Subject: Small sushi rice mixer

Hello,

We run take-away sushi shops in Japan. Our cooks still fold vinegar into hot rice by hand, and the result varies with the cook. We want a small machine that seasons and cools one batch at a time. It doesn't have to portion or shape the rice. We expect to need 500 a year.

A batch is 6.5 kg, put in straight from the cooker with vinegar, sugar and salt. The rice must come out evenly seasoned, hand-warm and with whole grains. It then goes into our boxes without scooping. These are 400 mm wide, 460 mm front to back and 150 mm high. Count on ten batches a day, 300 days a year, for eight years.

The machine gets a bench space 600 mm wide and 700 mm deep, under a shelf 1,200 mm up, with its back to a wall. Two people must be able to lift it, so keep it under 50 kg. One person should be able to move it to clean behind it. The supply is 100 V, and it should draw about 75 W in ordinary running.

Everything that touches rice must come off without tools for washing each night. Cooling air must be filtered and must not pass over motors or electrics. Nothing may move while the machine is open for loading, and there must be a stop button that can be reached where it stands. It has to pass IEC 60335-2-64.

The works cost should stay below ¥250,000, with tools written off over three years. The maker has its own machine shop, press and sheet-metal shop, welding and assembly. It buys castings, forgings, extrusions, rubber, every usual kind of plastic moulding, printed parts, plating, coating and circuit boards from firms nearby.

Could you send us a proposal?

Regards,
Purchasing, shop equipment

**Design reasoning**

**Turning the rice without crushing it**

At about 0.75 kg per litre, 6.5 kg of rice is nearly 9 litres. A paddle in an open bowl is the obvious layout. With the rice 60 mm deep, the bowl would be some 430 mm across, which fits the bench. But the paddle shears hot grains, and the bowl needs a second movement to tip it. A closed drum on a level axis tumbles the rice by its own weight, and the same axis empties it after half a turn with the lid off. I choose the drum.

It is about 386 mm wide and 435 mm high at mid-length, and 274 mm long, so a batch fills less than a third of it. Six 6 mm bars on two U-shaped rods pass 94 to 167 mm from the axis and break up the bed.

The box sets the axis height. The tray is 30 mm above the bench, so the box's rim is at 180 mm. Drum, arms and shut latches sweep a radius of about 240 mm. With the axis at 455 mm, that leaves 35 mm over the box. Open latches would sweep 288 mm and reach down to 167 mm, where they would dip into the box. The drum may therefore turn only with both latches shut.

**A drum that comes off forwards**

A bearing at each end would load the shaft least. A front post some 50 mm deep would still fit the 700 mm, but it would stand where the tub has to come off. I carry the drum from behind, between two arms on a cross beam.

Rice, drum and carrier come to about 20 kg by estimate. With all of it at the drum's middle, 246 mm ahead of the front bearing, the moment is 196 N × 0.246 m = 48 N m. The two 6205 bearings are 98 mm apart, so the rear one takes 48 / 0.098 = 490 N and the front one 690 N. Their rating is about 14 kN. The 25 mm shaft sees 48,000 / 1,534 = 31 MPa at the front bearing, and about 33 MPa at the end of the hub's keyway. Both seats are in one aluminium housing, bored through in one setting and screwed to a plate at each end.

The arms are 3 mm stainless channels, 82 mm high with 22 mm flanges. The worst position is a quarter turn, if one arm takes the whole drum and batch (10.4 kg): 102 N × 0.177 m = 18 N m on a section modulus of about 770 mm³, or 23 MPa. That load reverses every turn, so each root gets two stiffeners.

**Shells at 500 a year**

Injection moulding would give the closest shells, but large steel tools spread over 1,500 machines weigh heavily on ¥250,000. Tub and lid are rotationally moulded in HDPE, with 4.5 mm walls, and the openings are routed. The process wants large radii and draft, and its widths vary. So the right-hand acetal guide locates the tub, and the left one is shimmed to leave 4.2 mm. Between its grooves the tub is 328 mm wide; heated by 60 K it grows 328 × 0.00015 × 60 = 3 mm. A spring plunger holds it home.

The lid's 8 mm spigot hangs in the tub's mouth with 2 mm of play, and one wide corner lets it go on one way only. Two spring-loaded latches pull it down with 6° acetal wedges. The tangent of 6° is 0.105, close to the friction I expect of acetal on HDPE, so it isn't shown that the wedges hold themselves. The friction has to be measured hot and wet before release, and the angle made smaller if it falls short.

The same cost aim gives vacuum-formed ABS covers, 3 mm thick with 2.6° of draft, and a folded galvanised chassis. Metal that touches the rice is stainless. The stand is welded mild steel, powder coated.

**Torque and power**

I estimate that the batch's centre is carried up to 140 mm off the axis: 6.5 × 9.81 × 0.14 = 8.9 N m. For clumps, imbalance and seals I ask for 15 N m.

A gearmotor in line with the shaft would need twice the output torque and make the housing some 80 mm deeper. I put it below the shaft and drive through a roller chain on 16 and 32 teeth. The motor gives 8.4 N m at 20 rpm, so the drum gets 16.8 N m at 10 rpm, which I rate at 16 after losses. A current limit of 3.2 A allows 24 N m. A power-off brake stops a half-turned load from running back. The motor slides in slots to tension the chain.

At the limit the motor takes 3.2 A, the blower 0.85, the brake 0.2, the panel 0.1 and the board with its sensors about 0.15: 4.5 A, which is all the supply gives. That leaves no margin, so a larger supply or a lower limit has to be chosen. Ordinary tumbling needs about 1.2 A for the motor, 2.5 A in all, or 60 W. With a supply efficiency of 85% that is 71 W from the mains.

**Air for the rice only**

The blower draws through a washable mesh on the rear cover and a closed duct. A fixed nozzle blows into a chamber that turns with the carrier, and a spun hood leads the air to a grille on the tub's rear wall. The grille's slits are 2 mm wide, narrower than a grain, and lie near the axis, above the bed. Spent air leaves through slits in the same grille, then through the gap behind the tub and the slots of guard disc and ring.

**Wires, sensors and the stop**

No wire enters a turning part. Four light sensors look forward through the housing and check tub, lid and both latches. Two inductive sensors find the loading and emptying positions. Without the lid, the drum makes only its slow half turn, while a key is held. The stop button is on the housing's front, beside the panel and 750 mm up; one contact opens the drive supply itself and the other the relay. Mains passes a 15 mA leakage breaker, fuse, switch and filter. Leads are clipped to the chassis wall, and a brush earths the shaft.

**Building and cleaning it**

The stand is welded and coated first. Chassis, bearing unit, electrics, drive and blower follow, mostly from behind. Then come the front cover, the carrier on its key, the drum and latches, and last the rear cover with its filter. Six screws open the back for service.

For washing, the cook opens the latches, lifts the lid and pulls the tub forward. The grille then draws out with the two pins that hold the agitator.

**Check against the request**

The guard, the other blower and the change to the latches that I ask for below aren't in the model that follows, nor is the larger supply or lower current limit; all of them hold up its release.

- Batch of 6.5 kg: met by room, with less than a third filled. The torque isn't shown: 16 N m against 15 is a thin margin between estimates, though the 24 N m peak covers starts. It must be measured with a stiff batch, and the gearmotor enlarged if need be.
- Whole grains, even seasoning, hand-warm rice: to be tested. Air enters and leaves through one grille, which may slow the cooling; the heat to be removed and the air flow for it have to be worked out first.
- Box: it fits, with 35 mm above it; that the drum empties without scooping is to be tested. The tub's mouth reaches 41 mm ahead of the tray, so the box, pushed back to its stop, overhangs the tray by about 58 mm. I accept that to keep the stand short.
- Space: met without the guard, at about 496 × 604 × 897 mm; 612 mm deep with the box in, and about 1,090 mm high while the lid lies on the two hooks on top.
- Mass below 50 kg: met on paper. The specified mass is 42 kg, my sum of the groups without the guard, so the first machine must be weighed with it.
- Moving by one person: met without the guard, by two wheels 3 mm off the bench that take the load when it is tilted back. With the centre of mass midway between the feet, tilting takes 412 N × 0.269 m / 0.77 m = 144 N at the housing's top. At 8° the housing's top goes some 70 mm further back than the wheels, so the machine must stand that far off the wall; the 700 mm allow it without the guard.
- 100 V: met, as the supply takes 100 to 240 V. 75 W: 71 W by calculation, to be measured; heavy batches draw more.
- Tool-free washing: met for tub, lid, agitator and grille; missed for the latches. Shut for emptying, they stand less than 170 mm from the middle, under a mouth that reaches 181 mm there, so rice falls on them. They must come off without tools or be moved out of its way. The hood behind the grille stays on and is wiped in place.
- Filtered air: met. Air kept off motors and electrics: missed for the blower's own motor, which sits in the hub of its wheel; met by the layout for all others, with leakage to be tested. The blower must be one with its motor outside the casing and a sealed shaft; whether that fits above the bearing housing has to be worked out.
- No movement when open for loading: met by the layout while a latch is open, with the circuit to be tested; missed with the lid off and both latches shut, when the emptying key still turns the drum slowly while it is held. An interlocked guard must enclose the drum from the housing down to the box's rim, and the drum may turn, for emptying too, only while it is shut and the box is in. It also has to keep hands out of the 35 mm over the box, let the spent air out and come off without tools for washing; its room within the 700 mm and under the shelf has to be worked out.
- Stop within reach: met by the button on the housing's front, some 330 mm behind the drum's front. On the right side, between tall neighbours in the 600 mm space, the gap beside it would be less than 100 mm, and it would be some 490 mm back. The arm reaches over the drum, so the guard must cover the drum there and leave the button free.
- Eight years: at five minutes a batch, 1.2 million turns. Met for the bearings, at (14 / 0.69)³ = some 8,000 million, and for the shaft: 33 MPa, trebled for notches, is 99 against a fatigue limit of about 240. Gearmotor, chain, blower, the arms' welds and the shells under hot rice are to be tested.
- IEC 60335-2-64: to be tested. A weak spot is the opening above each arm, through which a latch sensor looks: a finger can get past the guard disc there. The guard round the drum must bar that way too.
- ¥250,000: not costed; the sum, with tools and guard, is due before release. Rotational moulding, vacuum forming and folded sheet serve it.

design.py (build123d, millimetres) builds the pieces and their assembly, and ends with product, the parts list, where each made piece names the folder of its shop programs. Its other words: bodies: what moves as one, the first standing still; joins: how the copies of a body hold; joints: a tree, each at 0 in the pose drawn; after: joints that move first; holds_by: the pair that keeps a setting, or hand, or load; stops: copies that meet at the end of a range; couples: gears, screws, belts and cables; followers: pushed along until they touch; springs: their two ends; cables: drawn only; order: each copy with the way it comes from, and how far; show: about six seconds of the product at work; comes_out: pulls right out; carries: the load of its use; yearly: how many are made in a year; spec: the ratings, loads, sizes and flows of such a product; drives: what moves each axis; tools: tool points with their payload. Part 1 of 4:

FILE: design.py
"""Compact drum mixer for sushi rice: a two-part resin drum on an overhung carrier, turned by a geared motor and cooled by a blower."""
import functools
import math

from build123d import *

# The housing's front face is y = 0. Outlines are rows of (u, v, corner radius), anticlockwise.

X, Y, Z = Vector(1, 0, 0), Vector(0, 1, 0), Vector(0, 0, 1)
PITCH = {3: 0.5, 4: 0.7, 5: 0.8, 6: 1.0, 8: 1.25, 12: 1.75, 16: 2.0}
CLEAR = {3: 3.4, 4: 4.5, 5: 5.5, 6: 6.6, 8: 9.0}
WIDE = {4: 5.5, 5: 6.6, 8: 11.0}  # for screws that meet across bends and welds
CLINCH = {3: (4.2, 6.3, 1.5), 4: (5.4, 7.9, 2), 5: (6.4, 8.7, 2)}  # self-clinching nuts: hole, body, height
AXIS_Z = 455

# ---- Stand and tray
TRAY_HALF, TRAY_FRONT, TRAY_REAR, TRAY_TOP, TRAY_T = 230, -313, 90, 30, 1.5
TRAY_EDGE, STOP_HALF, STOP_HIGH = 20, 215, 30
TRAY_BREAK = 0.3  # on the cut edges of flanges and stop
TRAY_PLAY, TRAY_HOLE = 1.5, 8.5  # play on each side of the stand; the screws' heads stand in the holes as pegs
RAIL_W, RAIL_H, RAIL_L, RAIL_Y = 35, 20, 508, -54
RAIL_X, RAIL_TOP = TRAY_HALF - TRAY_T - TRAY_PLAY - RAIL_W / 2, TRAY_TOP - TRAY_T
RAIL_Z, FOOT_H = RAIL_TOP - RAIL_H / 2, RAIL_TOP - RAIL_H
FOOT_Y, TRAY_SCREW_Y = 225, 120  # from the rail's middle
CROSS_W, CROSS_WALL, CROSS_L, CROSS_YS = 20, 1.5, 2 * RAIL_X - RAIL_W, (-290, -110, 70)
LEG_D, LEG_WALL, LEG_X, LEG_YS = 25.4, 1.6, 208, (108, 175)
FLOOR_Z, HEAD_T, HEAD_W, HEAD_L = 239, 10, 34, 100
LEG_L, HEAD_Y = FLOOR_Z - HEAD_T - RAIL_TOP, sum(LEG_YS) / 2
WHEEL_D, WHEEL_W, WHEEL_HUB, WHEEL_Y, WHEEL_Z, AXLE_D, AXLE_L = 50, 21, 15.6, 215, 28, 8, 16
LUG_X, LUG_T = RAIL_X - RAIL_W / 2, HEAD_T

# ---- Covers, panel and hooks
COVER_HALF, COVER_BOTTOM, SHOULDER_Z, TOWER_X, TOWER_Z = 237, 235, 689, 10, 800
HOUSING = [(-COVER_HALF, COVER_BOTTOM, 15), (COVER_HALF, COVER_BOTTOM, 15), (COVER_HALF, TOWER_Z, 15), (TOWER_X, TOWER_Z, 15), (TOWER_X, SHOULDER_Z, 32), (-COVER_HALF, SHOULDER_Z, 15)]
COVER_WALL, COVER_DEPTH, COVER_EDGE, DRAFT = 3, 165, 10, 2.6
SLOPE = math.tan(math.radians(DRAFT))
REAR_Y, REAR_LIP, REAR_PLAY = 200, 160, 0.5
NOTCH_HALF, NOTCH_FRONT, NOTCH_REAR = 227, 87, 194  # the underside is open round the legs
PANEL_X, PANEL_Z, PANEL_W, PANEL_H, PANEL_CUT, PANEL_DEPTH = 145, 736, 113, 74, (105, 66), 27
RECESS_W, RECESS_H, RECESS = 138, 104, 10
CLAMP_T, CLAMP_W, CLAMP_HALF, CLAMP_SCREW = 1.5, 40, 56, 36
CLAMP_GAP = 1  # the clamp's bridge stands off the panel's back, so that its screws draw the bezel down on the cover
CLAMP_Y = RECESS + PANEL_DEPTH + CLAMP_GAP
HOOK_X, HOOK_YS, HOOK_T, HOOK_FOOT, HOOK_SCREW, HOOK_PILOT, HOOK_DEEP = 87.5, (18, 128), 10, 41, 11, 3.2, 20
HOOK = [(-HOOK_FOOT / 2, 0), (HOOK_FOOT / 2, 0), (HOOK_FOOT / 2, 91, 20), (-96, 91, 8), (-96, 48, 2), (-81, 48, 2), (-81, 70, 5), (-HOOK_FOOT / 2, 70, 6)]
BACKING_W, BACKING_END, BACKING_T = 44, 8, 2.5  # one steel plate under both hooks
COVER_SCREWS = [(x, AXIS_Z + z) for x in (-106, 106) for z in (-106, 106)]  # behind the ring
STOP_X, STOP_Z, STOP_HOLE, STOP_COLLAR = 46, 750, 22.4, 44  # on the front, beside the panel, in a 22 mm panel hole (IEC 60947-5)
FILTER_Z, FILTER_W, FILTER_H, FILTER_T, HOLDER_T, HOLDER_RIM = 615, 120, 100, 4, 10, 12
INTAKE_W, INTAKE_L, INTAKE_PITCH, INTAKE_COUNT = 6.5, 80, 11, 9
HOLDER_SCREWS = [(x * (FILTER_W + HOLDER_RIM + 1) / 2, z) for x in (-1, 1) for z in (-38, 38)]

# ---- Chassis
WALL_Y, CHASSIS_T, CHASSIS_HALF, CHASSIS_TOP, FLOOR_REAR = 10.5, 2.5, 226, 672, 190
INSIDE_Y, DECK_Z, BACK_Y = WALL_Y + CHASSIS_T, FLOOR_Z + CHASSIS_T, REAR_Y - COVER_WALL
SIDE_T, SIDE_HALF, SIDE_FRONT, SIDE_BACK, SIDE_FOOT = 2, AXIS_Z - DECK_Z, 40, 22, 32
SIDE_SCREW_X, BACK_SCREW_X, SIDE_SCREW_ZS = 195, 213, (-175, 0, 175)
PLATE_Y, PLATE_T, PLATE_HALF, PLATE_TOP, PLATE_FOOT = 130, 3, 75, 505, 36
PLATE_SCREWS = [(-55, 154), (55, 154)]
INLET_X, INLET_W, INLET_TOP, INLET_Z = -135, 96, 390, 272
SWITCH_X, FUSE_X, INLET_WINDOW = INLET_X - 20, INLET_X + 22, (80, 34)
BREAKER_Z, BREAKER_SIZE, BREAKER_FACE, BREAKER_SCREW, BREAKER_WINDOW = 345, (33, 64, 42), (20, 30), 25, (36, 66)
GLAND_AT, EARTH_STUD, LEAD_STUD = (-110, 135), (-160, 70), (-160, 150)

# ---- Drum shaft and its bearings, drawn along z, which is the product's y
SHAFT_D, SEAT_D, SLIP_D, SHOULDER_D, SHAFT_FRONT, SHAFT_REAR = 25, 25.01, 24.96, 30, -57, 168  # seats 25 k6 for 6205
BEARING_D, BEARING_W, BEARING_YS = 52, 15, (14, 112)  # bore 52 H7 for 6205
BARREL_D, BARREL_WAIST, BARREL_END, BARREL_PILOT, BOLT_CIRCLE, BRUSH_Y = 85, 64, 22, 56, 70, 60
CLIP_D, CLIP_T, CLIP_GROOVE = 55, 2, 2.15  # DIN 472, 52 x 2
CAP_D, CAP_NOSE, CAP_NOSE_Y, CAP_Y, CAP_BORE = 90, 54, -1, 4, 34
SEAL_D, SEAL_W, SEAL_Y = 45, 7, 1  # DIN 3760, 32 x 45 x 7
SLEEVE_D, SLEEVE_L = 32, 20
KEY_W, KEY_H, KEY_FLOOR, KEYWAY_TO = 8, 7, 8.5, 15.8  # DIN 6885, 8 x 7
KEYS = ((-32, 36), (157.5, 18))  # middle and length
BOLTS = [(BOLT_CIRCLE / 2 * math.cos(math.radians(a)), BOLT_CIRCLE / 2 * math.sin(math.radians(a))) for a in (45, 135, 225, 315)]
HUB_D, HUB_FLANGE, HUB_FRONT, HUB_REAR, WASHER_D, WASHER_T = 42, 86, -58, BEARING_YS[0] - SLEEVE_L, 36, 6

# ---- Chain drive with ANSI 35 roller chain
CHAIN_PITCH, ROLLER_D, TOOTH_W, SEAT_R, LINKS = 9.525, 5.08, 4.3, 2.62, 54
RELIEF_W, RELIEF_DEPTH = 1.2, 4.8  # the teeth's side relief, ASME B29.1
DRUM_TEETH, MOTOR_TEETH, CENTRES = 32, 16, 140.8
MOTOR_Z, SPROCKET_Y, SPROCKET_L = AXIS_Z - CENTRES, BEARING_YS[1] + BEARING_W + SLEEVE_L, 22
DRUM_BOSS, MOTOR_BOSS, MOTOR_SHAFT, MOTOR_KEY, MOTOR_KEY_TOP, SET_SCREW_Z = 48, 34, 15, 5, 9.5, 14
MOTOR_FRAME, MOTOR_BOLT, MOTOR_PILOT, TENSION = 80, 33.2, 34, 6  # four M6 on PCD 94
FLAG_T, FLAG_R, FLAG_W, FLAG_SCREW, SENSOR_X, SENSOR_GAP, SENSOR_L = 6, 68, 8, -18, 62, 1.5, 50
FLAG_Y = SPROCKET_Y + SPROCKET_L
EYE_R, EYE_ANGLES, EYE_WINDOW = 165, (217.5, 90), (11, 30)  # at home, the tub's and the lid's sensor look through windows in the guard disc
EYES = [(EYE_R * math.cos(math.radians(a)), AXIS_Z + EYE_R * math.sin(math.radians(a))) for a in EYE_ANGLES]
LATCH_EYE_X, LATCH_EYE_Z = 211, 56  # the latch sensors look through the ring's ears
LATCH_EYES = [(side * LATCH_EYE_X, AXIS_Z + LATCH_EYE_Z) for side in (1, -1)]

# ---- Air
BLOWER_X, BLOWER_Y, BLOWER_Z, BLOWER_R, BLOWER_H, OUTLET_W, OUTLET_Y = 27, 110, 542, 57, 32, 60, 50
BLOWER_LUGS, MOUNT_H, INLET_RING, INLET_RING_H = [(-38, 138), (78, 158), (76, 61)], 10, 98, 6
SHELF_Z, SHELF_X, SHELF_END, SHELF_TOP = BLOWER_Z + BLOWER_H / 2 + MOUNT_H, (-72, 98), BACK_Y - 3, 606
SHELF_SCREWS = [(-35, 593), (20, 593), (75, 593)]
NOZZLE_Z, NOZZLE_W, NOZZLE_H, NOZZLE_WALL, NOZZLE_SCREW, NOZZLE_TIP = 530, 62, 26, 2, 42, -2
DUCT_BORE, DUCT_T, DUCT_FLOOR, DUCT_FRONT, DUCT_TOP, DUCT_FOOT = 76, 1, SHELF_Z + CHASSIS_T, 69, 661, 14
DUCT_X = (SHELF_X[0] + DUCT_FOOT, SHELF_X[1] - DUCT_FOOT)
DUCT_SCREWS = [(x, y) for x in (SHELF_X[0] + 6, SHELF_X[1] - 6) for y in (90, 175)]
SHROUD_R, SHROUD_T, SHROUD_REAR = 97, 1.5, -2.5  # seat for a V-ring VL-190
HOOD_T, HOOD_RIM, HOOD_NOSE, HOOD_MOUTH, HOOD_BEND, HOOD_GAP = 1, 106, 30, 48, 4, 1
PORT, GRILLE, GRILLE_T = (0, -17, 100, 84, 30), (0, -18, 166, 96, 8), 1.5  # x, z, width, height, corner radius; the port stays within 65 of the axis, above the rice
SLIT_W, SLIT_L, SLIT_PITCH, SLIT_ROWS = 2, 24, 3.6, ((11.5, 21), (-14.5, 27), (-40.5, 23))  # narrower than a grain; z and count

# ---- Carrier: origin on the drum's axis, at the housing's face
BEAM_H, BEAM_D, BEAM_WALL, BEAM_Y = 80, 40, 2, -28
ARM_X, ARM_T, ARM_R, ARM_TOP, ARM_BOTTOM, ARM_FLANGE, ARM_TIP, ARM_TAB = 219, 3, 4, 20, -62, 22, -288, 66
BEAM_FRONT, BEAM_REAR, BEAM_HALF = BEAM_Y - BEAM_D / 2, BEAM_Y + BEAM_D / 2, ARM_X - ARM_T
STIFFENER_L, STIFFENER_W = BEAM_D - 2 * BEAM_WALL - 0.4, ARM_FLANGE - ARM_T
RING_R, RING_T, RING_REAR, RING_W, EAR_Z, EAR_R = 208, 3, -5, 72, 80, 12
SLOT_W, SLOT_L, SLOT_Y, SLOT_STEP, SLOT_COUNT = 11, 50, -45, 7.5, 17
RING_SCREW_ZS = (10, 28)  # the ring's two halves meet on the arms
DISC_R, DISC_BORE, DISC_T, DISC_SLOTS, DISC_SCREW_X = 195, 94, 2, 48, 175
BUMPER_X, BUMPER_D, BUMPER_SEAT = 118, 20, 8
RIVET_NUT_D, RIVET_NUT_HEAD, RIVET_NUT_L = 7, 9, 12  # countersunk blind rivet nuts M5
GUIDE_L, GUIDE_Y, GUIDE_SCREW_YS, GUIDE_SCREW_Z = 160, -200, (-58, 0, 58), -14
ARM_NOSE, LIP_KNEE, LIP_L, LIP_REAR, LIP_FRONT, LIP_LEAD = 16, 187.5, 44, -110, -255, 30
# The right guide locates the tub. The left one leaves it 4.2 of room to grow when hot, and is shimmed to its moulded width
SHIM_T, SHIM_COUNT, LEFT_FACE, LEFT_BOTTOM = 1, 2, -182.2, -30
LEFT_BACK = SHIM_COUNT * SHIM_T - BEAM_HALF
RIGHT_GUIDE = [(BEAM_HALF, -50.5), (BEAM_HALF, 12), (166.2, 12), (153, 7.05), (150.3, 3.2), (150.3, -2), (198.8, -50.5)]
LEFT_GUIDE = [(LEFT_BACK, 25), (LEFT_BACK, LEFT_BOTTOM), (LEFT_FACE - 24.5, LEFT_BOTTOM), (LEFT_FACE, -5.5), (LEFT_FACE, 22.5), (-189, 25)]
LEAD_ANGLE, RIGHT_LEADS, LEFT_LEADS = 30, {2: 8, 4: 12}, {2: 8, 3: 12, 4: 8}  # tapers at the noses: side of the section, and how deep
REBATE_X, REBATE_Z = -194.5, ARM_TOP - ARM_T - ARM_R  # clears the arm's top flange and its bend with any number of shims
DETENT_Y, DETENT_Z, DETENT_L, DETENT_D, DETENT_HOLE = -165, 2, 32, 16, 18.5  # spring plunger M16 x 32
BALL_D, BALL_SHANK, BALL_STROKE = 7.5, 10, 4.8  # its ball-ended pin
DENT_X, DENT_W, DENT_D, DENT_DEEP = -178, 6, 28, 2  # the ball's notch in the tub's left groove
BALL_X = DENT_X - math.sqrt(BALL_D ** 2 - DENT_W ** 2) / 2
DETENT_X = BALL_X + BALL_D / 2 - BALL_STROKE

# ---- Latches: the strap's origin is its pin; s runs up the strap and n outward
PIN_X, PIN_Z, PIN_D, LATCH_LEAN, LATCH_OPEN = 206, 72, 4, 22, 42
POST_T, POST_X, POST_HALF, STRAP_T, STRAP_N, STRAP_TAIL, STRAP_FLANGE = 1.5, 214, 19, 2, 8, -4, 40
STRAP_HALF = POST_HALF + 0.3 + STRAP_T
STRAP_KNEE, STRAP_REACH, STRAP_TAB, STRAP_BEND = 75, 17, 9, 42
CATCH_S, CATCH_TOP, CATCH_WEDGE, CATCH_SPARE, CATCH_SET, CATCH_SCREW, CATCH_L = 58, 68, 6, 1, 1.6, (63, 8), 30
INSERT_D, INSERT_L, INSERT_HEAD, INSERT_HEAD_T, INSERT_SEAT, INSERT_DEEP = 4, 5.7, 5.5, 0.7, 5.6, 7.5  # headed inserts M3 in the catch, which bear on the strap
ANCHOR_Z, ANCHOR_S, ANCHOR_N, SPRING_D, SPRING_WIRE, SPRING_Y = 30, 13, -1.5, 9, 1.6, 29.5  # the coils pass outside the pin's ends
ANCHOR_D, ANCHOR_L, ANCHOR_NECK, ANCHOR_GROOVE, ANCHOR_TIP = 4, 15, 2.4, 1.8, 2  # grooved spring posts M4
TAIL_END, TAIL_IN, TAIL_OUT = -22.5, -5, 4  # the strap's flanges run on past the pin
# The reflector is stuck on with its outer edge 2 past the sensor's spot, so that it leaves the light as the catch leaves the lid's ledge
REFLECTOR_S, REFLECTOR_N, REFLECTOR_W, REFLECTOR_L = -16, -1.8, 5, 12
REST_S, REST_GAP, REST_X, REST_Z, REST_SCREW_Z = 24, 1.2, 200, 50, 55.5
POST_TOP = PIN_Z + STRAP_TAIL * math.cos(math.radians(LATCH_OPEN - LATCH_LEAN)) - (STRAP_N + STRAP_T) * math.sin(math.radians(LATCH_OPEN - LATCH_LEAN))

# ---- Drum: origin on its axis at mid-length. Rows: x, z, radius at the ends, then what the draft adds at mid-length.
DRUM_Y, DRUM_HALF, SEAM, DRUM_WALL = -225, 137, 39, 4.5
GROOVE_X, GROOVE_DEPTH, FACE_STEP, LEDGE_Z = 71, 35, 5, 178
LID_ROWS = [(-186, SEAM, 7.5, -4, 0), (186, SEAM, 7.5, 4, 0), (186, 53, 8, 4, 0), (178, 61, 4, 4, 0), (189, 72, 8, 4, 0), (189, 120, 30, 4, 6.25),
            (0, 297, 242, 0, 10), (-189, 120, 30, -4, 6.25), (-189, 94, 8, -4, 0), (-168, 74, 4, -4, 0), (-186, 54, 8, -4, 0)]
TUB_ROWS = [(186, SEAM, 7.5, 4, 0), (-186, SEAM, 7.5, -4, 0), (-186, 24, 7.5, -4, 1.5), (-178, 21, 4, 0, 0), (-178, -7, 4, 0, 0), (-188, -17, 8, -4, -4),
            (-188, -126, 30, -4, -4), (-94, -193, 12, -4, -4), (-48, -193, 4, -2, -4), (-48, -213, 8, -2, -4), (48, -213, 8, 2, -4), (48, -193, 4, 2, -4),
            (94, -193, 12, 4, -4), (188, -126, 30, 4, -4), (188, -65, 8, 4, -4), (150, -27, 4, 0, 0), (150, 6, 4, 0, 0), (186, 19.5, 7.5, 4, 1.5)]
POCKET_HALF, POCKET_X, POCKET_N, POCKET_DIP, POCKET_L, POCKET_R = 44, 135, -5, 27, 44, 2.5
PARTING_W, PARTING_H = 6, 0.6  # the mould's seam over the lid's crown
MOUTH_X, MOUTH_Y, MOUTH_CROWN, MOUTH_R, MOUTH_KEY = 177.7, 129.5, 3.8, 17, 45  # the tub's mouth follows its walls; one wide corner keys the lid
SPIGOT_H, SPIGOT_PLAY, SPIGOT_WALL = 8, 2, 3.5  # the lid's spigot hangs in that mouth
ROD_D, ROD_Y, ROD_BEND, ROD_EYE, ROD_LOW = 6, 60, 12, 7.5, -187.7  # agitator
BAR_L, BAR_ZS = 190, (-60, -105, -150)  # 94 to 167 from the axis, in the bed of rice
SKEWER_Z, SKEWER_HOLE, SKEWER_TIP = 4, 8, -110  # two pins hold it, through the floors of the tub's grooves
SKEWER_L = DRUM_HALF + GRILLE_T - SKEWER_TIP

# ---- Electrics on the chassis wall: middle (x, z), size (x, z, y) and screw size
UNITS = {"supply": ((-131, 590), (97, 129, 30), 4), "filter": ((-131, 468), (45, 50, 25), 4), "driver": ((145, 410), (55, 72, 27), 3)}
UNIT_EAR, EAR_T, STRIP_X, STRIP_Y, STRIP_H = 6, 2, 14, 19, 8
BOARD_X, BOARD_Z, BOARD_W, BOARD_H, BOARD_T, BOARD_Y = 141, 590, 80, 140, 1.6, WALL_Y + 10
BOARD_HOLES = [(x, y) for x in (-35, 35) for y in (-65, 0, 65)]
SOCKETS = {"supply": (-12, 62), "panel": (14, 62), "stop": (31, 47), "blower": (31, 16), "drive": (-18, -62), "signals": (14, -62),
           "brake": (-31, -46), "home": (31, -14), "empty": (31, -30), "tub": (31, -46), "lid": (31, 31.5), "cut-off": (-28, 48), "right latch": (-31, -13), "left latch": (-31, -29)}
CLIPS = [(-66, 640, 0), (20, 640, 0), (75, 470, 90), (75, 385, 90), (70, 258, 0), (-70, 258, 0)]


# ---------------------------------------------------------------- drawing aids

def at(origin, z_dir=Z, x_dir=None):
    """The place of a copy whose z axis points along z_dir."""
    return Location(Plane(origin, x_dir=x_dir, z_dir=z_dir) if x_dir else Plane(origin, z_dir=z_dir))


def front(y):
    """A sketch plane that reads (x, z); it extrudes toward the viewer."""
    return Plane.XZ.offset(-y)


def rounded(rows, inset=0.0):
    """A face through the corners (u, v, radius), moved inward by inset."""
    points, corners, edges = [Vector(r[0], r[1]) for r in rows], [], []
    for a, b, c, row in zip(points[-1:] + points[:-1], points, points[1:] + points[:1], rows):
        u, v = (b - a).normalized(), (c - b).normalized()
        turn = math.atan2(u.cross(v).Z, u.dot(v))
        b = b + (Vector(-u.Y, u.X) + Vector(-v.Y, v.X)) * (inset / (1 + u.dot(v)))
        r = max(row[2] - math.copysign(1, turn) * inset, 0) if len(row) > 2 and row[2] else 0
        t = r * math.tan(abs(turn) / 2)
        corners.append((b - u * t, u, b + v * t))
    for (p, u, q), following in zip(corners, corners[1:] + corners[:1]):
        if (q - p).length > 1e-6:
            edges.append(Edge.make_tangent_arc(p, u, q))
        if (following[0] - q).length > 1e-6:
            edges.append(Edge.make_line(q, following[0]))
    return Face(Wire(edges))


def folded(path, t, radius):
    """The section of a bent sheet that lies to the left of the path; radius is the inside one."""
    points, right, left = [Vector(p[0], p[1]) for p in path], [], []
    for k, b in enumerate(points):
        u = (b - points[k - 1] if k else points[1] - b).normalized()
        v = (points[k + 1] - b).normalized() if k + 1 < len(points) else u
        c = b + (Vector(-u.Y, u.X) + Vector(-v.Y, v.X)) * (t / (1 + u.dot(v)))
        turn, r = u.cross(v).Z, path[k][2] if len(path[k]) > 2 else radius
        radii = (0, 0) if abs(turn) < 1e-9 else (r + t, r) if turn > 0 else (r, r + t)
        right.append((b.X, b.Y, radii[0]))
        left.append((c.X, c.Y, radii[1]))
    return rounded(right + left[::-1])


def prism(plane, face, start, end, mode=Mode.ADD):
    """Extrudes a face between two heights over the plane."""
    return extrude(plane.offset(start) * face, end - start, dir=plane.z_dir, mode=mode)


def turned(rows, mode=Mode.ADD):
    """Revolves an outline of (radius, z) about z."""
    return revolve(Plane.XZ * rounded(rows), Axis.Z, mode=mode)


def block(x, y, z, mode=Mode.ADD):
    """A box between the limits x, y and z."""
    with Locations((sum(x) / 2, sum(y) / 2, sum(z) / 2)):
        Box(abs(x[1] - x[0]), abs(y[1] - y[0]), abs(z[1] - z[0]), mode=mode)


def rounds(points, along, d, length, mode=Mode.SUBTRACT):
    """Holes (or bosses) that start at the points."""
    with Locations(*[at(p, along) for p in points]):
        Cylinder(d / 2, length, align=(Align.CENTER, Align.CENTER, Align.MIN), mode=mode)


def tapped(rows):
    """Tapped holes: (points, direction, thread, depth, blind). Blind ones are drilled three pitches deeper."""
    for points, along, d, depth, blind in rows:
        rounds(points, along, d, depth)
        if blind:
            rounds(points, along, d - PITCH[d], depth + 3 * PITCH[d])


def creases(solid, keep=lambda e: True):
    """The sharp edges of a solid."""
    sides = {}
    for face in solid.faces():
        for edge in face.edges():
            sides.setdefault(edge, []).append(face)
    return [e for e, f in sides.items() if len(f) == 2 and keep(e) and f[0].normal_at(e @ 0.5).get_angle(f[1].normal_at(e @ 0.5)) > 10]


def polar(length, degrees, start=(0, 0)):
    return start[0] + length * math.cos(math.radians(degrees)), start[1] + length * math.sin(math.radians(degrees))


def on_strap(s, n):
    """(x, z) of a point of the shut right latch."""
    return polar(n, LATCH_LEAN, polar(s, 90 + LATCH_LEAN, (PIN_X, PIN_Z)))


# ---------------------------------------------------------------- stand

RAIL_TAPS = [([(0, y, -RAIL_H / 2) for y in (-FOOT_Y, FOOT_Y)], Z, 6, 12, True), ([(RAIL_W / 2, y, 0) for y in (-TRAY_SCREW_Y, TRAY_SCREW_Y)], -X, 4, 10, True)]
HEAD_TAPS = [([(0, y - HEAD_Y, HEAD_T) for y in LEG_YS], -Z, 8, HEAD_T, False)]
LUG_TAPS = [([(0, 0, LUG_T)], -Z, 6, LUG_T, False)]
CROSS_VENT = ((0, 0, -RAIL_H / 2), Z, 4, CROSS_WALL)


def make_rail():
    with BuildPart() as rail:
        with BuildSketch(Plane.XZ):
            RectangleRounded(RAIL_W, RAIL_H, 1.5)
        extrude(amount=RAIL_L / 2, both=True)
        tapped(RAIL_TAPS)
    return rail.part


def make_cross_rail():
    with BuildPart() as rail:
        with BuildSketch(Plane.YZ):
            RectangleRounded(CROSS_W, RAIL_H, 2 * CROSS_WALL)
            RectangleRounded(CROSS_W - 2 * CROSS_WALL, RAIL_H - 2 * CROSS_WALL, CROSS_WALL, mode=Mode.SUBTRACT)
        extrude(amount=CROSS_L / 2, both=True)
        rounds([CROSS_VENT[0]], *CROSS_VENT[1:])  # welding vent
    return rail.part


def make_leg():
    with BuildPart() as leg:
        with BuildSketch():
            Circle(LEG_D / 2)
            Circle(LEG_D / 2 - LEG_WALL, mode=Mode.SUBTRACT)
        extrude(amount=LEG_L)
    return leg.part


def make_head_plate():
    with BuildPart() as plate:
        with BuildSketch():
            RectangleRounded(HEAD_W, HEAD_L, 6)
        extrude(amount=HEAD_T)
        tapped(HEAD_TAPS)
    return plate.part


def make_wheel_lug():
    root, low = RAIL_Y + RAIL_L / 2 - WHEEL_Y, FOOT_H + 2 - WHEEL_Z
    with BuildPart() as lug:
        prism(Plane.XY, rounded([(root, low), (11, low, 10), (11, 11, 10), (root, 11, 3)]), 0, LUG_T)
        tapped(LUG_TAPS)
    return lug.part


WHEEL = [(4.05, 0.3), (4.35, 0), (WHEEL_D / 2, 0, 2), (WHEEL_D / 2, WHEEL_W, 2), (7, WHEEL_W), (7, WHEEL_HUB), (4.05, WHEEL_HUB)]


def make_wheel():
    with BuildPart() as wheel:
        turned(WHEEL)
    return wheel.part


def tray_blank():
    """Front and sides are folded down over the stand; the rear edge is folded up as the stop for the rice box."""
    bend, low = 2 * TRAY_T, TRAY_TOP - TRAY_EDGE
    with BuildPart() as tray:
        prism(front(0), folded([(TRAY_HALF, low), (TRAY_HALF, TRAY_TOP), (-TRAY_HALF, TRAY_TOP), (-TRAY_HALF, low)], TRAY_T, TRAY_T), bend + 1 - TRAY_REAR, -TRAY_FRONT - bend - 1)
        prism(Plane.YZ, folded([(0, TRAY_TOP), (TRAY_FRONT, TRAY_TOP), (TRAY_FRONT, low)], TRAY_T, TRAY_T), bend + 1 - TRAY_HALF, TRAY_HALF - bend - 1)
        prism(Plane.YZ, folded([(0, RAIL_TOP), (TRAY_REAR, RAIL_TOP), (TRAY_REAR, TRAY_TOP + STOP_HIGH)], TRAY_T, TRAY_T), -STOP_HALF, STOP_HALF)
        block((-TRAY_HALF, TRAY_HALF), (TRAY_FRONT, TRAY_FRONT + TRAY_T), (low, TRAY_TOP - bend))  # the flanges close at the corners
        for side in (-1, 1):
            block((side * TRAY_HALF, side * (TRAY_HALF - TRAY_T)), (TRAY_FRONT + TRAY_T + 0.3, 0), (low, TRAY_TOP - bend))
            rounds([(side * TRAY_HALF, RAIL_Y + y, RAIL_Z) for y in (-TRAY_SCREW_Y, TRAY_SCREW_Y)], -side * X, TRAY_HOLE, TRAY_T)
        fillet(tray.edges().filter_by(Axis.Y).group_by(Axis.Z)[-1], 2)
    return tray.part


def make_tray():
    """Hands wipe it and lift it off, so the cut edges of its flanges and its rear are broken."""
    blank = tray_blank()
    with BuildPart() as tray:
        add(blank)
        chamfer(creases(tray.part, lambda e: e.center().Z < TRAY_TOP - 3 * TRAY_T or e.center().Y > 0), TRAY_BREAK)
    return tray.part


# ---------------------------------------------------------------- covers

def housing_outline(y, inset):
    return front(y) * rounded(HOUSING, inset - SLOPE * y)


def front_cover_body(inset=0.0, past=0.0):
    with BuildPart() as body:
        loft([housing_outline(inset, inset), housing_outline(COVER_DEPTH + past, inset)], ruled=True)
        fillet(body.faces().sort_by(Axis.Y)[0].edges(), COVER_EDGE - inset)
        with BuildPart(mode=Mode.SUBTRACT) as recess:
            grow = 0.7 * inset
            with BuildSketch(front(inset - 2)):
                with Locations((PANEL_X, PANEL_Z)):
                    RectangleRounded(RECESS_W + 2 * grow, RECESS_H + 2 * grow, 12 + grow)
            extrude(amount=-(RECESS + 2), taper=20)
            fillet(recess.faces().sort_by(Axis.Y)[-1].edges(), 2 + inset)
        fillet(creases(body.part, lambda e: e.center().Y < 2 * RECESS), 4 - inset)
    return body.part


HOOK_SEATS = [Location((HOOK_X, y, TOWER_Z + SLOPE * y), (DRAFT, 0, 0)) for y in HOOK_YS]
HOOK_SCREWS = [seat * Location((x, 0, -COVER_WALL - BACKING_T)) for seat in HOOK_SEATS for x in (-HOOK_SCREW, HOOK_SCREW)]
HOOK_UP = Z.rotate(Axis.X, DRAFT)
# Openings: x, z, width, height, corner radius
FRONT_OPENINGS = [(PANEL_X, PANEL_Z, *PANEL_CUT, 3.5), (0, NOZZLE_Z, NOZZLE_W + 2, NOZZLE_H + 2, 5), (0, AXIS_Z, CAP_NOSE + 2, CAP_NOSE + 2, CAP_NOSE / 2 + 1), *[(x, z, 14, 14, 7) for x, z in EYES + LATCH_EYES]]
REAR_OPENINGS = [(INLET_X, INLET_Z, *INLET_WINDOW, 5), (INLET_X, BREAKER_Z, *BREAKER_WINDOW, 5),
                 *[((k - INTAKE_COUNT // 2) * INTAKE_PITCH, FILTER_Z, INTAKE_W, INTAKE_L, INTAKE_W / 2) for k in range(INTAKE_COUNT)]]
REAR_SCREWS = [(x, AXIS_Z + z) for x in (-BACK_SCREW_X, BACK_SCREW_X) for z in SIDE_SCREW_ZS]


def opening(u, v, w, h, r):
    """A round hole, a slot or a window with round corners."""
    return rounded([(u - w / 2, v - h / 2, r), (u + w / 2, v - h / 2, r), (u + w / 2, v + h / 2, r), (u - w / 2, v + h / 2, r)]) if 2 * r < max(w, h) else Face(Wire.make_circle(r, Plane((u, v, 0))))


def make_front_cover():
    outer, room = front_cover_body(), front_cover_body(COVER_WALL, 1)
    with BuildPart() as cover:
        add(outer)
        add(room, mode=Mode.SUBTRACT)
        for row in FRONT_OPENINGS:
            prism(front(0), opening(*row), -RECESS - 2 * COVER_WALL, 1, Mode.SUBTRACT)
        rounds([(x, 0, z) for x, z in COVER_SCREWS], Y, CLEAR[4], COVER_WALL)
        rounds([s.position for s in HOOK_SCREWS], HOOK_UP, CLEAR[4], BACKING_T + COVER_WALL + 1)
        rounds([(STOP_X, 0, STOP_Z)], Y, STOP_HOLE, COVER_WALL)
        block((-NOTCH_HALF, NOTCH_HALF), (NOTCH_FRONT, REAR_Y), (COVER_BOTTOM - 20, COVER_BOTTOM + 10), Mode.SUBTRACT)
    return cover.part


def rear_cover_body(inset=0.0, past=0.0):
    """Its lip laps over the front cover; its draft runs the other way."""
    lap = SLOPE * COVER_DEPTH + REAR_PLAY + COVER_WALL
    with BuildPart() as body:
        loft([front(y) * rounded(HOUSING, inset - lap - SLOPE * (COVER_DEPTH - y)) for y in (REAR_LIP - past, REAR_Y - inset)], ruled=True)
        fillet(body.faces().sort_by(Axis.Y)[-1].edges(), COVER_EDGE - inset)
    return body.part


def make_rear_cover():
    outer, room = rear_cover_body(), rear_cover_body(COVER_WALL, 1)
    with BuildPart() as cover:
        add(outer)
        add(room, mode=Mode.SUBTRACT)
        for row in REAR_OPENINGS:
            prism(front(REAR_Y), opening(*row), -1, COVER_WALL + 1, Mode.SUBTRACT)
        rounds([(x, BACK_Y, z) for x, z in REAR_SCREWS + [(x, FILTER_Z + z) for x, z in HOLDER_SCREWS]], Y, WIDE[4], COVER_WALL)
        block((-NOTCH_HALF, NOTCH_HALF), (NOTCH_FRONT, NOTCH_REAR), (COVER_BOTTOM - 20, COVER_BOTTOM + 10), Mode.SUBTRACT)
    return cover.part


def make_hook():
    with BuildPart() as hook:
        prism(Plane.XZ, rounded(HOOK), -HOOK_T / 2, HOOK_T / 2)
        rounds([(x, 0, 0) for x in (-HOOK_SCREW, HOOK_SCREW)], Z, HOOK_PILOT, HOOK_DEEP)
    return hook.part


def make_hook_plate():
    """Lies under the cover's top and ties both hooks together, so that a pull on one doesn't bend the skin."""
    span = (HOOK_SEATS[1].position - HOOK_SEATS[0].position).length
    with BuildPart() as plate:
        prism(Plane.XY, opening(0, span / 2, BACKING_W, span + 2 * BACKING_END, 4), 0, BACKING_T)
        rounds([(x, y, 0) for x in (-HOOK_SCREW, HOOK_SCREW) for y in (0, span)], Z, CLEAR[4], BACKING_T)
    return plate.part


def make_panel_clamp():
    with BuildPart() as clamp:
        reach = PANEL_DEPTH + CLAMP_GAP - COVER_WALL
        prism(Plane.XY, folded([(CLAMP_HALF, -reach), (CLAMP_HALF, CLAMP_T), (-CLAMP_HALF, CLAMP_T), (-CLAMP_HALF, -reach)], CLAMP_T, CLAMP_T), -CLAMP_W / 2, CLAMP_W / 2)
        rounds([(x, 0, 0) for x in (-CLAMP_SCREW, CLAMP_SCREW)], Y, CLEAR[3], CLAMP_T)
    return clamp.part


HOLDER_SIZE = (FILTER_W + 2 * HOLDER_RIM + 1, FILTER_H + 2 * HOLDER_RIM)
HOLDER_POCKET = (0, 20, FILTER_W + 1, FILTER_H + 40, 5)
HOLDER_WINDOW = (0, 0, FILTER_W - 14, FILTER_H - 14, 6)
HOLDER_TAPS = [([(x, y, 0) for x, y in HOLDER_SCREWS], Z, 4, HOLDER_T, False)]


def make_filter_holder():
    """A frame with a pocket that is open at the top, into which the filter drops."""
    with BuildPart() as holder:
        prism(Plane.XY, opening(0, 0, *HOLDER_SIZE, 6), 0, HOLDER_T)
        prism(Plane.XY, opening(*HOLDER_POCKET), 0, FILTER_T + 0.5, Mode.SUBTRACT)
        prism(Plane.XY, opening(*HOLDER_WINDOW), 0, HOLDER_T, Mode.SUBTRACT)
        tapped(HOLDER_TAPS)
    return holder.part


# ---------------------------------------------------------------- chassis

def unit_screws(name):
    """(x, z) of the two screws that hold a unit by its ears."""
    (x, z), (w, h, _), _ = UNITS[name]
    return [(x, z + way * (h / 2 + UNIT_EAR)) for way in (-1, 1)]


def terminal(name, x, end, y=20):
    """A point on the lower (-1) or upper (1) end of a unit."""
    (ux, uz), (_, h, _), _ = UNITS[name]
    return ux + x, INSIDE_Y + y, uz + end * h / 2


def on_wall(points):
    return [(x, INSIDE_Y, z) for x, z in points]


SIDE_SCREWS = [(x, AXIS_Z + z) for x in (-SIDE_SCREW_X, SIDE_SCREW_X) for z in SIDE_SCREW_ZS]
LEG_BOLTS = [(x, y) for x in (-LEG_X, LEG_X) for y in LEG_YS]
BOARD_POSTS = [(BOARD_X - x, BOARD_Z + y) for x, y in BOARD_HOLES]
NOZZLE_SCREWS = [(x, NOZZLE_Z) for x in (-NOZZLE_SCREW, NOZZLE_SCREW)]
WALL_NUTS = {3: unit_screws("driver"), 4: SHELF_SCREWS + NOZZLE_SCREWS + [p for n in ("supply", "filter") for p in unit_screws(n)], 5: SIDE_SCREWS}
BREAKER_SCREWS = [(INLET_X, BACK_Y, BREAKER_Z + z) for z in (-BREAKER_SCREW, BREAKER_SCREW)]
CHASSIS_FINE_TAPS = [(on_wall(EYES + LATCH_EYES), -Y, 12, CHASSIS_T, False)]  # M12 x 1; each sensor has a lock nut too
CHASSIS_PRESS_HOLES = [(on_wall(COVER_SCREWS), -Y, 7.1), (on_wall(BOARD_POSTS), -Y, 4.2), ([(*p, DECK_Z) for p in (EARTH_STUD, LEAD_STUD)], -Z, 4),
                       ([(*p, DECK_Z) for p in PLATE_SCREWS], -Z, CLINCH[5][0]), *[(on_wall(places), -Y, CLINCH[d][0]) for d, places in WALL_NUTS.items()]]


def make_chassis():
    """Front wall and floor in one fold, with a tab turned up behind for the leakage breaker, the mains switch and the fuse."""
    with BuildPart() as chassis:
        prism(Plane.YZ, folded([(WALL_Y, CHASSIS_TOP), (WALL_Y, FLOOR_Z), (FLOOR_REAR, FLOOR_Z)], CHASSIS_T, CHASSIS_T), -CHASSIS_HALF, CHASSIS_HALF)
        prism(Plane.YZ, folded([(NOTCH_FRONT, FLOOR_Z), (BACK_Y, FLOOR_Z), (BACK_Y, INLET_TOP)], CHASSIS_T, CHASSIS_T), INLET_X - INLET_W / 2, INLET_X + INLET_W / 2)
        fillet(chassis.edges().filter_by(Axis.Y).filter_by(lambda e: e.center().Z in (CHASSIS_TOP, INLET_TOP)), 8)
        rounds(on_wall([(0, AXIS_Z)]), -Y, BEARING_D + 0.2, CHASSIS_T)
        rounds(on_wall([(x, AXIS_Z + z) for x, z in BOLTS]), -Y, CLEAR[6], CHASSIS_T)
        prism(front(INSIDE_Y), opening(0, NOZZLE_Z, NOZZLE_W + 0.6, NOZZLE_H + 0.6, 4), 0, CHASSIS_T, Mode.SUBTRACT)
        prism(front(BACK_Y), opening(SWITCH_X, INLET_Z, 19.2, 12.9, 0), 0, CHASSIS_T, Mode.SUBTRACT)  # cut-out for a 19 x 13 rocker
        rounds([(FUSE_X, BACK_Y, INLET_Z)], -Y, 12.3, CHASSIS_T)
        prism(front(BACK_Y), opening(INLET_X, BREAKER_Z, BREAKER_FACE[0] + 0.6, BREAKER_FACE[1] + 0.6, 2), 0, CHASSIS_T, Mode.SUBTRACT)
        rounds(BREAKER_SCREWS, -Y, CLEAR[3], CHASSIS_T)
        rounds([(x, y, DECK_Z) for x, y in LEG_BOLTS], -Z, WIDE[8], CHASSIS_T)
        rounds([(*GLAND_AT, DECK_Z)], -Z, 16.3, CHASSIS_T)
        for points, along, d in CHASSIS_PRESS_HOLES:
            rounds(points, along, d, CHASSIS_T)
        tapped(CHASSIS_FINE_TAPS)
    return chassis.part


SIDE_NUTS = [(BACK_SCREW_X, BACK_Y, z) for z in SIDE_SCREW_ZS]
SIDE_EYES, SIDE_EYE_D = [(LATCH_EYE_X, INSIDE_Y, z) for z in (-LATCH_EYE_Z, LATCH_EYE_Z)], 13


def make_side_plate():
    """The same either way up, so that one piece serves both sides."""
    x, end = CHASSIS_HALF, SIDE_HALF - 3 * SIDE_T
    with BuildPart() as plate:
        prism(Plane.XY, folded([(x - SIDE_FRONT, INSIDE_Y), (x, INSIDE_Y), (x, BACK_Y), (x - SIDE_BACK, BACK_Y)], SIDE_T, SIDE_T), -end, end)
        prism(front(0), folded([(x - SIDE_FOOT, -SIDE_HALF), (x, -SIDE_HALF), (x, SIDE_HALF), (x - SIDE_FOOT, SIDE_HALF)], SIDE_T, SIDE_T), -FLOOR_REAR, -INSIDE_Y - 7)
        for way in (-1, 1):
            prism(Plane.YZ, opening((INSIDE_Y + BACK_Y) / 2, way * 80, 116, 120, 20), x - SIDE_T, x, Mode.SUBTRACT)
        rounds(SIDE_EYES, Y, SIDE_EYE_D, SIDE_T)
        rounds([(SIDE_SCREW_X, INSIDE_Y, z) for z in SIDE_SCREW_ZS], Y, WIDE[5], SIDE_T)
        rounds([(LEG_X, y, -SIDE_HALF) for y in LEG_YS], Z, WIDE[8], 2 * SIDE_HALF)  # the upper holes pass the key for the leg bolts
        rounds(SIDE_NUTS, -Y, CLINCH[4][0], SIDE_T)
    return plate.part


MOTOR_BOLTS = [(x, MOTOR_Z + z) for x in (-MOTOR_BOLT, MOTOR_BOLT) for z in (-MOTOR_BOLT, MOTOR_BOLT)]
PLATE_FINE_TAPS = [([(x, PLATE_Y + PLATE_T, AXIS_Z) for x in (-SENSOR_X, SENSOR_X)], -Y, 8, PLATE_T, False)]  # M8 x 1


def make_drive_plate():
    """Props the rear of the bearing housing; the motor slides in its slots to tension the chain."""
    with BuildPart() as plate:
        prism(Plane.YZ, folded([(PLATE_Y, PLATE_TOP), (PLATE_Y, DECK_Z), (PLATE_Y + PLATE_FOOT, DECK_Z)], PLATE_T, PLATE_T), -PLATE_HALF, PLATE_HALF)
        fillet(plate.edges().filter_by(Axis.Y).group_by(Axis.Z)[-1], 20)
        rounds([(0, PLATE_Y, AXIS_Z)], Y, BARREL_PILOT + 0.3, PLATE_T)
        rounds([(x, PLATE_Y, AXIS_Z + z) for x, z in BOLTS], Y, CLEAR[6], PLATE_T)
        for x, z, d in [(0, MOTOR_Z, MOTOR_PILOT + 0.4), *[(x, z, CLEAR[6]) for x, z in MOTOR_BOLTS]]:
            prism(front(PLATE_Y), opening(x, z, d, d + TENSION, d / 2), -PLATE_T, 0, Mode.SUBTRACT)
        rounds([(x, y, DECK_Z) for x, y in PLATE_SCREWS], Z, WIDE[5], PLATE_T)
        tapped(PLATE_FINE_TAPS)
    return plate.part


SHELF_TAPS = [([(x, y, DUCT_FLOOR) for x, y in DUCT_SCREWS], -Z, 4, CHASSIS_T, False)]


def make_blower_bracket():
    with BuildPart() as bracket:
        prism(Plane.YZ, folded([(INSIDE_Y, SHELF_TOP), (INSIDE_Y, SHELF_Z), (SHELF_END, SHELF_Z)], CHASSIS_T, CHASSIS_T), *SHELF_X)
        fillet(bracket.edges().filter_by(Axis.Z).group_by(Axis.Y)[-1], 2)
        rounds([(BLOWER_X, BLOWER_Y, SHELF_Z)], Z, DUCT_BORE, CHASSIS_T)
        rounds(on_wall(SHELF_SCREWS), Y, CLEAR[4], CHASSIS_T)
        rounds([(x, y, SHELF_Z) for x, y in BLOWER_LUGS], Z, CLEAR[4], CHASSIS_T)
        tapped(SHELF_TAPS)
    return bracket.part


def make_intake_duct():
    """A hood on the blower's shelf that joins the filter to the blower's eye, so that no air for the rice comes from the machine room."""
    (left, right), bend = DUCT_X, 2 * DUCT_T
    with BuildPart() as duct:  # its corners and its foot are closed with a bead of silicone, which is not drawn
        hat = [(SHELF_X[1], DUCT_FLOOR + DUCT_T), (right, DUCT_FLOOR + DUCT_T), (right, DUCT_TOP), (left, DUCT_TOP), (left, DUCT_FLOOR + DUCT_T), (SHELF_X[0], DUCT_FLOOR + DUCT_T)]
        prism(front(0), folded(hat, DUCT_T, DUCT_T), -SHELF_END, -DUCT_FRONT - bend - 0.5)
        prism(Plane.YZ, folded([(BLOWER_Y, DUCT_TOP), (DUCT_FRONT, DUCT_TOP), (DUCT_FRONT, DUCT_FLOOR)], DUCT_T, DUCT_T), left + bend + 0.5, right - bend - 0.5)
        block(DUCT_X, (DUCT_FRONT, DUCT_FRONT + DUCT_T), (DUCT_FLOOR, DUCT_TOP - bend))
        for x in (left, right - DUCT_T):
            block((x, x + DUCT_T), (DUCT_FRONT + DUCT_T + 0.3, BLOWER_Y), (DUCT_FLOOR + bend, DUCT_TOP - bend))
        rounds([(x, y, DUCT_FLOOR) for x, y in DUCT_SCREWS], Z, CLEAR[4], DUCT_T)
    return duct.part


def make_nozzle():
    """Leads the blower's air through wall and cover; the bars in its mouth keep fingers out."""
    w, seat = NOZZLE_WALL, INSIDE_Y + 3
    mouth, socket = (0, NOZZLE_Z, NOZZLE_W, NOZZLE_H), (0, BLOWER_Z, OUTLET_W + 2 + 2 * w, BLOWER_H + 2 + 2 * w)
    with BuildPart() as nozzle:
        prism(front(0), opening(0, NOZZLE_Z, 2 * NOZZLE_SCREW + 12, NOZZLE_H + 8, 5), -seat, -INSIDE_Y)
        for inset, mode in ((0, Mode.ADD), (w, Mode.SUBTRACT)):
            stations = [(NOZZLE_TIP, mouth), (seat + 1, mouth), (OUTLET_Y - 4, socket), (OUTLET_Y + 5, socket)]
            loft([front(y) * opening(x, z, a - 2 * inset, b - 2 * inset, (4 if b == NOZZLE_H else 3) - inset) for y, (x, z, a, b) in stations], ruled=True, mode=mode)
        with Locations((0, NOZZLE_TIP + 4, NOZZLE_Z)):
            with GridLocations(8.5, 0, 6, 1):
                Box(1.5, 8, NOZZLE_H - w)
        rounds(on_wall(NOZZLE_SCREWS), Y, CLEAR[4], 3)
    return nozzle.part


# ---------------------------------------------------------------- drum joint

SHAFT_STEPS = [(SLIP_D, SHAFT_FRONT, BEARING_YS[0]), (SEAT_D, BEARING_YS[0], BEARING_YS[0] + BEARING_W), (SHOULDER_D, BEARING_YS[0] + BEARING_W, BEARING_YS[1]),
               (SEAT_D, BEARING_YS[1], BEARING_YS[1] + BEARING_W), (SLIP_D, BEARING_YS[1] + BEARING_W, SHAFT_REAR)]
SHAFT_TAPS = [([(0, 0, SHAFT_FRONT)], Z, 8, 20, True), ([(0, 0, SHAFT_REAR)], -Z, 8, 20, True)]
SHAFT = [(0, SHAFT_FRONT), (SLIP_D / 2 - 0.8, SHAFT_FRONT), *[(d / 2, min(max(z, SHAFT_FRONT + 0.8), SHAFT_REAR - 0.8)) for d, *ends in SHAFT_STEPS for z in ends], (SLIP_D / 2 - 0.8, SHAFT_REAR), (0, SHAFT_REAR)]


def make_shaft():
    with BuildPart() as shaft:
        turned(SHAFT)
        for middle, length in KEYS:
            prism(Plane.YZ, opening(0, middle, KEY_W, length, KEY_W / 2), KEY_FLOOR, SHOULDER_D, Mode.SUBTRACT)
        tapped(SHAFT_TAPS)
    return shaft.part


CLIP_Y, BARREL_REAR = BEARING_YS[0] + BEARING_W, PLATE_Y + 2
BARREL = [(BEARING_D / 2, INSIDE_Y + 0.5), (BEARING_D / 2 + 0.5, INSIDE_Y), (BARREL_D / 2 - 0.5, INSIDE_Y), (BARREL_D / 2, INSIDE_Y + 0.5), (BARREL_D / 2, PLATE_Y - 0.5), (BARREL_D / 2 - 0.5, PLATE_Y),
          (BARREL_PILOT / 2, PLATE_Y), (BARREL_PILOT / 2, BARREL_REAR - 0.5), (BARREL_PILOT / 2 - 0.5, BARREL_REAR), (BEARING_D / 2 + 0.5, BARREL_REAR), (BEARING_D / 2, BARREL_REAR - 0.5)]
WAIST, CLIP_SEAT = (INSIDE_Y + BARREL_END, PLATE_Y - BARREL_END), (CLIP_Y + CLIP_T - CLIP_GROOVE, CLIP_Y + CLIP_T)
BARREL_TAPS = [([(x, y, INSIDE_Y) for x, y in BOLTS], Z, 6, 14, True), ([(x, y, PLATE_Y) for x, y in BOLTS], -Z, 6, 14, True),
               ([(0, -BARREL_WAIST / 2, BRUSH_Y)], Y, 6, (BARREL_WAIST - BEARING_D) / 2 + 0.5, False)]


def make_bearing_housing():
    """Bored through in one setting. The front bearing is held between circlip and cap; the rear one floats."""
    with BuildPart() as barrel:
        turned(BARREL)
        turned([(BARREL_WAIST / 2, WAIST[0]), (BARREL_D, WAIST[0]), (BARREL_D, WAIST[1]), (BARREL_WAIST / 2, WAIST[1])], Mode.SUBTRACT)
        rounds([(0, 0, CLIP_SEAT[0])], Z, CLIP_D, CLIP_GROOVE)
        tapped(BARREL_TAPS)
    return barrel.part

CAP_SPIGOT, CAP_SINK, CAP_END = BEARING_D - 0.05, 13.5, BEARING_YS[0] - 0.15  # the flange seats before the spigot meets the bearing
CAP = [(CAP_BORE / 2, CAP_NOSE_Y), (CAP_NOSE / 2 - 0.5, CAP_NOSE_Y), (CAP_NOSE / 2, CAP_NOSE_Y + 0.5), (CAP_NOSE / 2, CAP_Y), (CAP_D / 2, CAP_Y), (CAP_D / 2, WALL_Y), (CAP_SPIGOT / 2, WALL_Y),
       (CAP_SPIGOT / 2, CAP_END - 0.3), (CAP_SPIGOT / 2 - 0.3, CAP_END), (SEAL_D / 2 + 0.5, CAP_END), (SEAL_D / 2, CAP_END - 1), (SEAL_D / 2, SEAL_Y), (CAP_BORE / 2, SEAL_Y)]


def make_bearing_cap():
    with BuildPart() as cap:
        turned(CAP)
        with Locations(*[at((x, y, CAP_Y), -Z) for x, y in BOLTS]):
            CounterSinkHole(CLEAR[6] / 2, CAP_SINK / 2, counter_sink_angle=90)
    return cap.part


SLEEVE_BORE = SHAFT_D / 2 + 0.01
SLEEVE = [(SLEEVE_BORE, 0.3), (SLEEVE_BORE + 0.3, 0), (SLEEVE_D / 2 - 0.4, 0), (SLEEVE_D / 2, 1), (SLEEVE_D / 2, SLEEVE_L - 1), (SLEEVE_D / 2 - 0.4, SLEEVE_L), (SLEEVE_BORE + 0.3, SLEEVE_L), (SLEEVE_BORE, SLEEVE_L - 0.3)]


def make_sleeve():
    """Clamps a bearing's inner ring; the front one is also the seal's track."""
    with BuildPart() as sleeve:
        turned(SLEEVE)
    return sleeve.part


HUB = [(SHAFT_D / 2, HUB_FRONT + 0.5), (SHAFT_D / 2 + 0.5, HUB_FRONT), (HUB_FLANGE / 2 - 1, HUB_FRONT), (HUB_FLANGE / 2, HUB_FRONT + 1), (HUB_FLANGE / 2, BEAM_FRONT), (HUB_D / 2, BEAM_FRONT),
       (HUB_D / 2, HUB_REAR - 1), (HUB_D / 2 - 1, HUB_REAR), (SHAFT_D / 2 + 0.5, HUB_REAR), (SHAFT_D / 2, HUB_REAR - 0.5)]
HUB_TAPS = [([(x, y, BEAM_FRONT) for x, y in BOLTS], -Z, 6, BEAM_FRONT - HUB_FRONT, False)]


def make_hub():
    with BuildPart() as hub:
        turned(HUB)
        block((0, KEYWAY_TO), (-KEY_W / 2, KEY_W / 2), (HUB_FRONT, HUB_REAR), Mode.SUBTRACT)
        tapped(HUB_TAPS)
    return hub.part


def make_end_washer():
    with BuildPart() as washer:
        with BuildSketch():
            Circle(WASHER_D / 2)
            Circle(CLEAR[8] / 2, mode=Mode.SUBTRACT)
        extrude(amount=WASHER_T)
    return washer.part


def make_flag():
    """The shaft's rear washer; its finger passes the two position sensors."""
    with BuildPart() as flag:
        with BuildSketch():
            Circle(DRUM_BOSS / 2 + 2)
            with Locations((0, FLAG_R / 2)):
                RectangleRounded(FLAG_W, FLAG_R, 3)
            Circle(CLEAR[8] / 2, mode=Mode.SUBTRACT)
            with Locations((FLAG_SCREW, 0)):
                Circle(CLEAR[4] / 2, mode=Mode.SUBTRACT)
        extrude(amount=FLAG_T)
    return flag.part


def pitch_radius(teeth):
    return CHAIN_PITCH / 2 / math.sin(math.pi / teeth)


def tip_radius(teeth):
    return round(CHAIN_PITCH * (0.6 + 1 / math.tan(math.pi / teeth)), 1) / 2


def tooth_gap(teeth):
    """A roller seat of 120 degrees between straight flanks, about the x axis."""
    apex = (pitch_radius(teeth) - 2 * SEAT_R, 0)
    return [(*apex, SEAT_R), polar(14, -30, apex), polar(14, 30, apex)]


def sprocket_blank(teeth, boss, bore):
    tip = tip_radius(teeth)
    tooth = [(tip - RELIEF_DEPTH, 0), (tip, RELIEF_W), (tip, TOOTH_W - RELIEF_W), (tip - RELIEF_DEPTH, TOOTH_W)]
    return [(bore / 2, 0.5), (bore / 2 + 0.5, 0), *tooth, (boss / 2, TOOTH_W), (boss / 2, SPROCKET_L - 0.5),
            (boss / 2 - 0.5, SPROCKET_L), (bore / 2 + 0.5, SPROCKET_L), (bore / 2, SPROCKET_L - 0.5)]


def sprocket(teeth, boss, bore, key, key_to, taps):
    with BuildPart() as wheel:
        turned(sprocket_blank(teeth, boss, bore))
        with BuildSketch():
            with PolarLocations(0, teeth):
                add(rounded(tooth_gap(teeth)))
        extrude(amount=TOOTH_W, dir=Z, mode=Mode.SUBTRACT)
        block((0, key_to), (-key / 2, key / 2), (0, SPROCKET_L), Mode.SUBTRACT)
        tapped(taps)
    return wheel.part


DRUM_SPROCKET = (DRUM_TEETH, DRUM_BOSS, SHAFT_D, KEY_W, KEYWAY_TO, [([(FLAG_SCREW, 0, SPROCKET_L)], -Z, 4, 9, True)])
MOTOR_SPROCKET = (MOTOR_TEETH, MOTOR_BOSS, MOTOR_SHAFT, MOTOR_KEY, MOTOR_KEY_TOP + 0.3, [([(MOTOR_BOSS / 2, 0, SET_SCREW_Z)], -X, 5, MOTOR_BOSS / 2 - MOTOR_KEY_TOP, False)])


def make_drum_sprocket():
    return sprocket(*DRUM_SPROCKET)


def make_motor_sprocket():
    return sprocket(*MOTOR_SPROCKET)


# ---------------------------------------------------------------- carrier

BEAM_NUTS = [(side * x, BEAM_FRONT, 0) for side in (1, -1) for x in (BUMPER_X, DISC_SCREW_X)]
BEAM_BORE, BEAM_ACCESS = HUB_D + 0.1, 12


def make_beam():
    with BuildPart() as beam:
        with BuildSketch(Plane.YZ):
            with Locations((BEAM_Y, 0)):
                RectangleRounded(BEAM_D, BEAM_H, 2 * BEAM_WALL)
                RectangleRounded(BEAM_D - 2 * BEAM_WALL, BEAM_H - 2 * BEAM_WALL, BEAM_WALL, mode=Mode.SUBTRACT)
        extrude(amount=BEAM_HALF, both=True)
        rounds([(0, BEAM_FRONT, 0)], Y, BEAM_BORE, BEAM_D)
        rounds([(x, BEAM_FRONT, z) for x, z in BOLTS], Y, CLEAR[6], BEAM_WALL)
        rounds([(x, BEAM_REAR, z) for x, z in BOLTS], -Y, BEAM_ACCESS, BEAM_WALL)  # for the hub screws' heads and their key
        with Locations(*[at(p, -Y) for p in BEAM_NUTS]):
            CounterSinkHole(RIVET_NUT_D / 2, RIVET_NUT_HEAD / 2, 2 * BEAM_WALL, 90)
    return beam.part


def make_beam_stiffener():
    """Two at each arm's root: one in the beam's end backs the top flange, and one under the beam ties the lower flange to it."""
    with BuildPart() as stiffener:
        with BuildSketch():
            Rectangle(STIFFENER_W, STIFFENER_L)
        extrude(amount=ARM_T)
    return stiffener.part


def arm_taps(side):
    return [([(side * ARM_X, BEAM_Y, way * z) for way in (-1, 1) for z in RING_SCREW_ZS], -side * X, 3, ARM_T, False)]
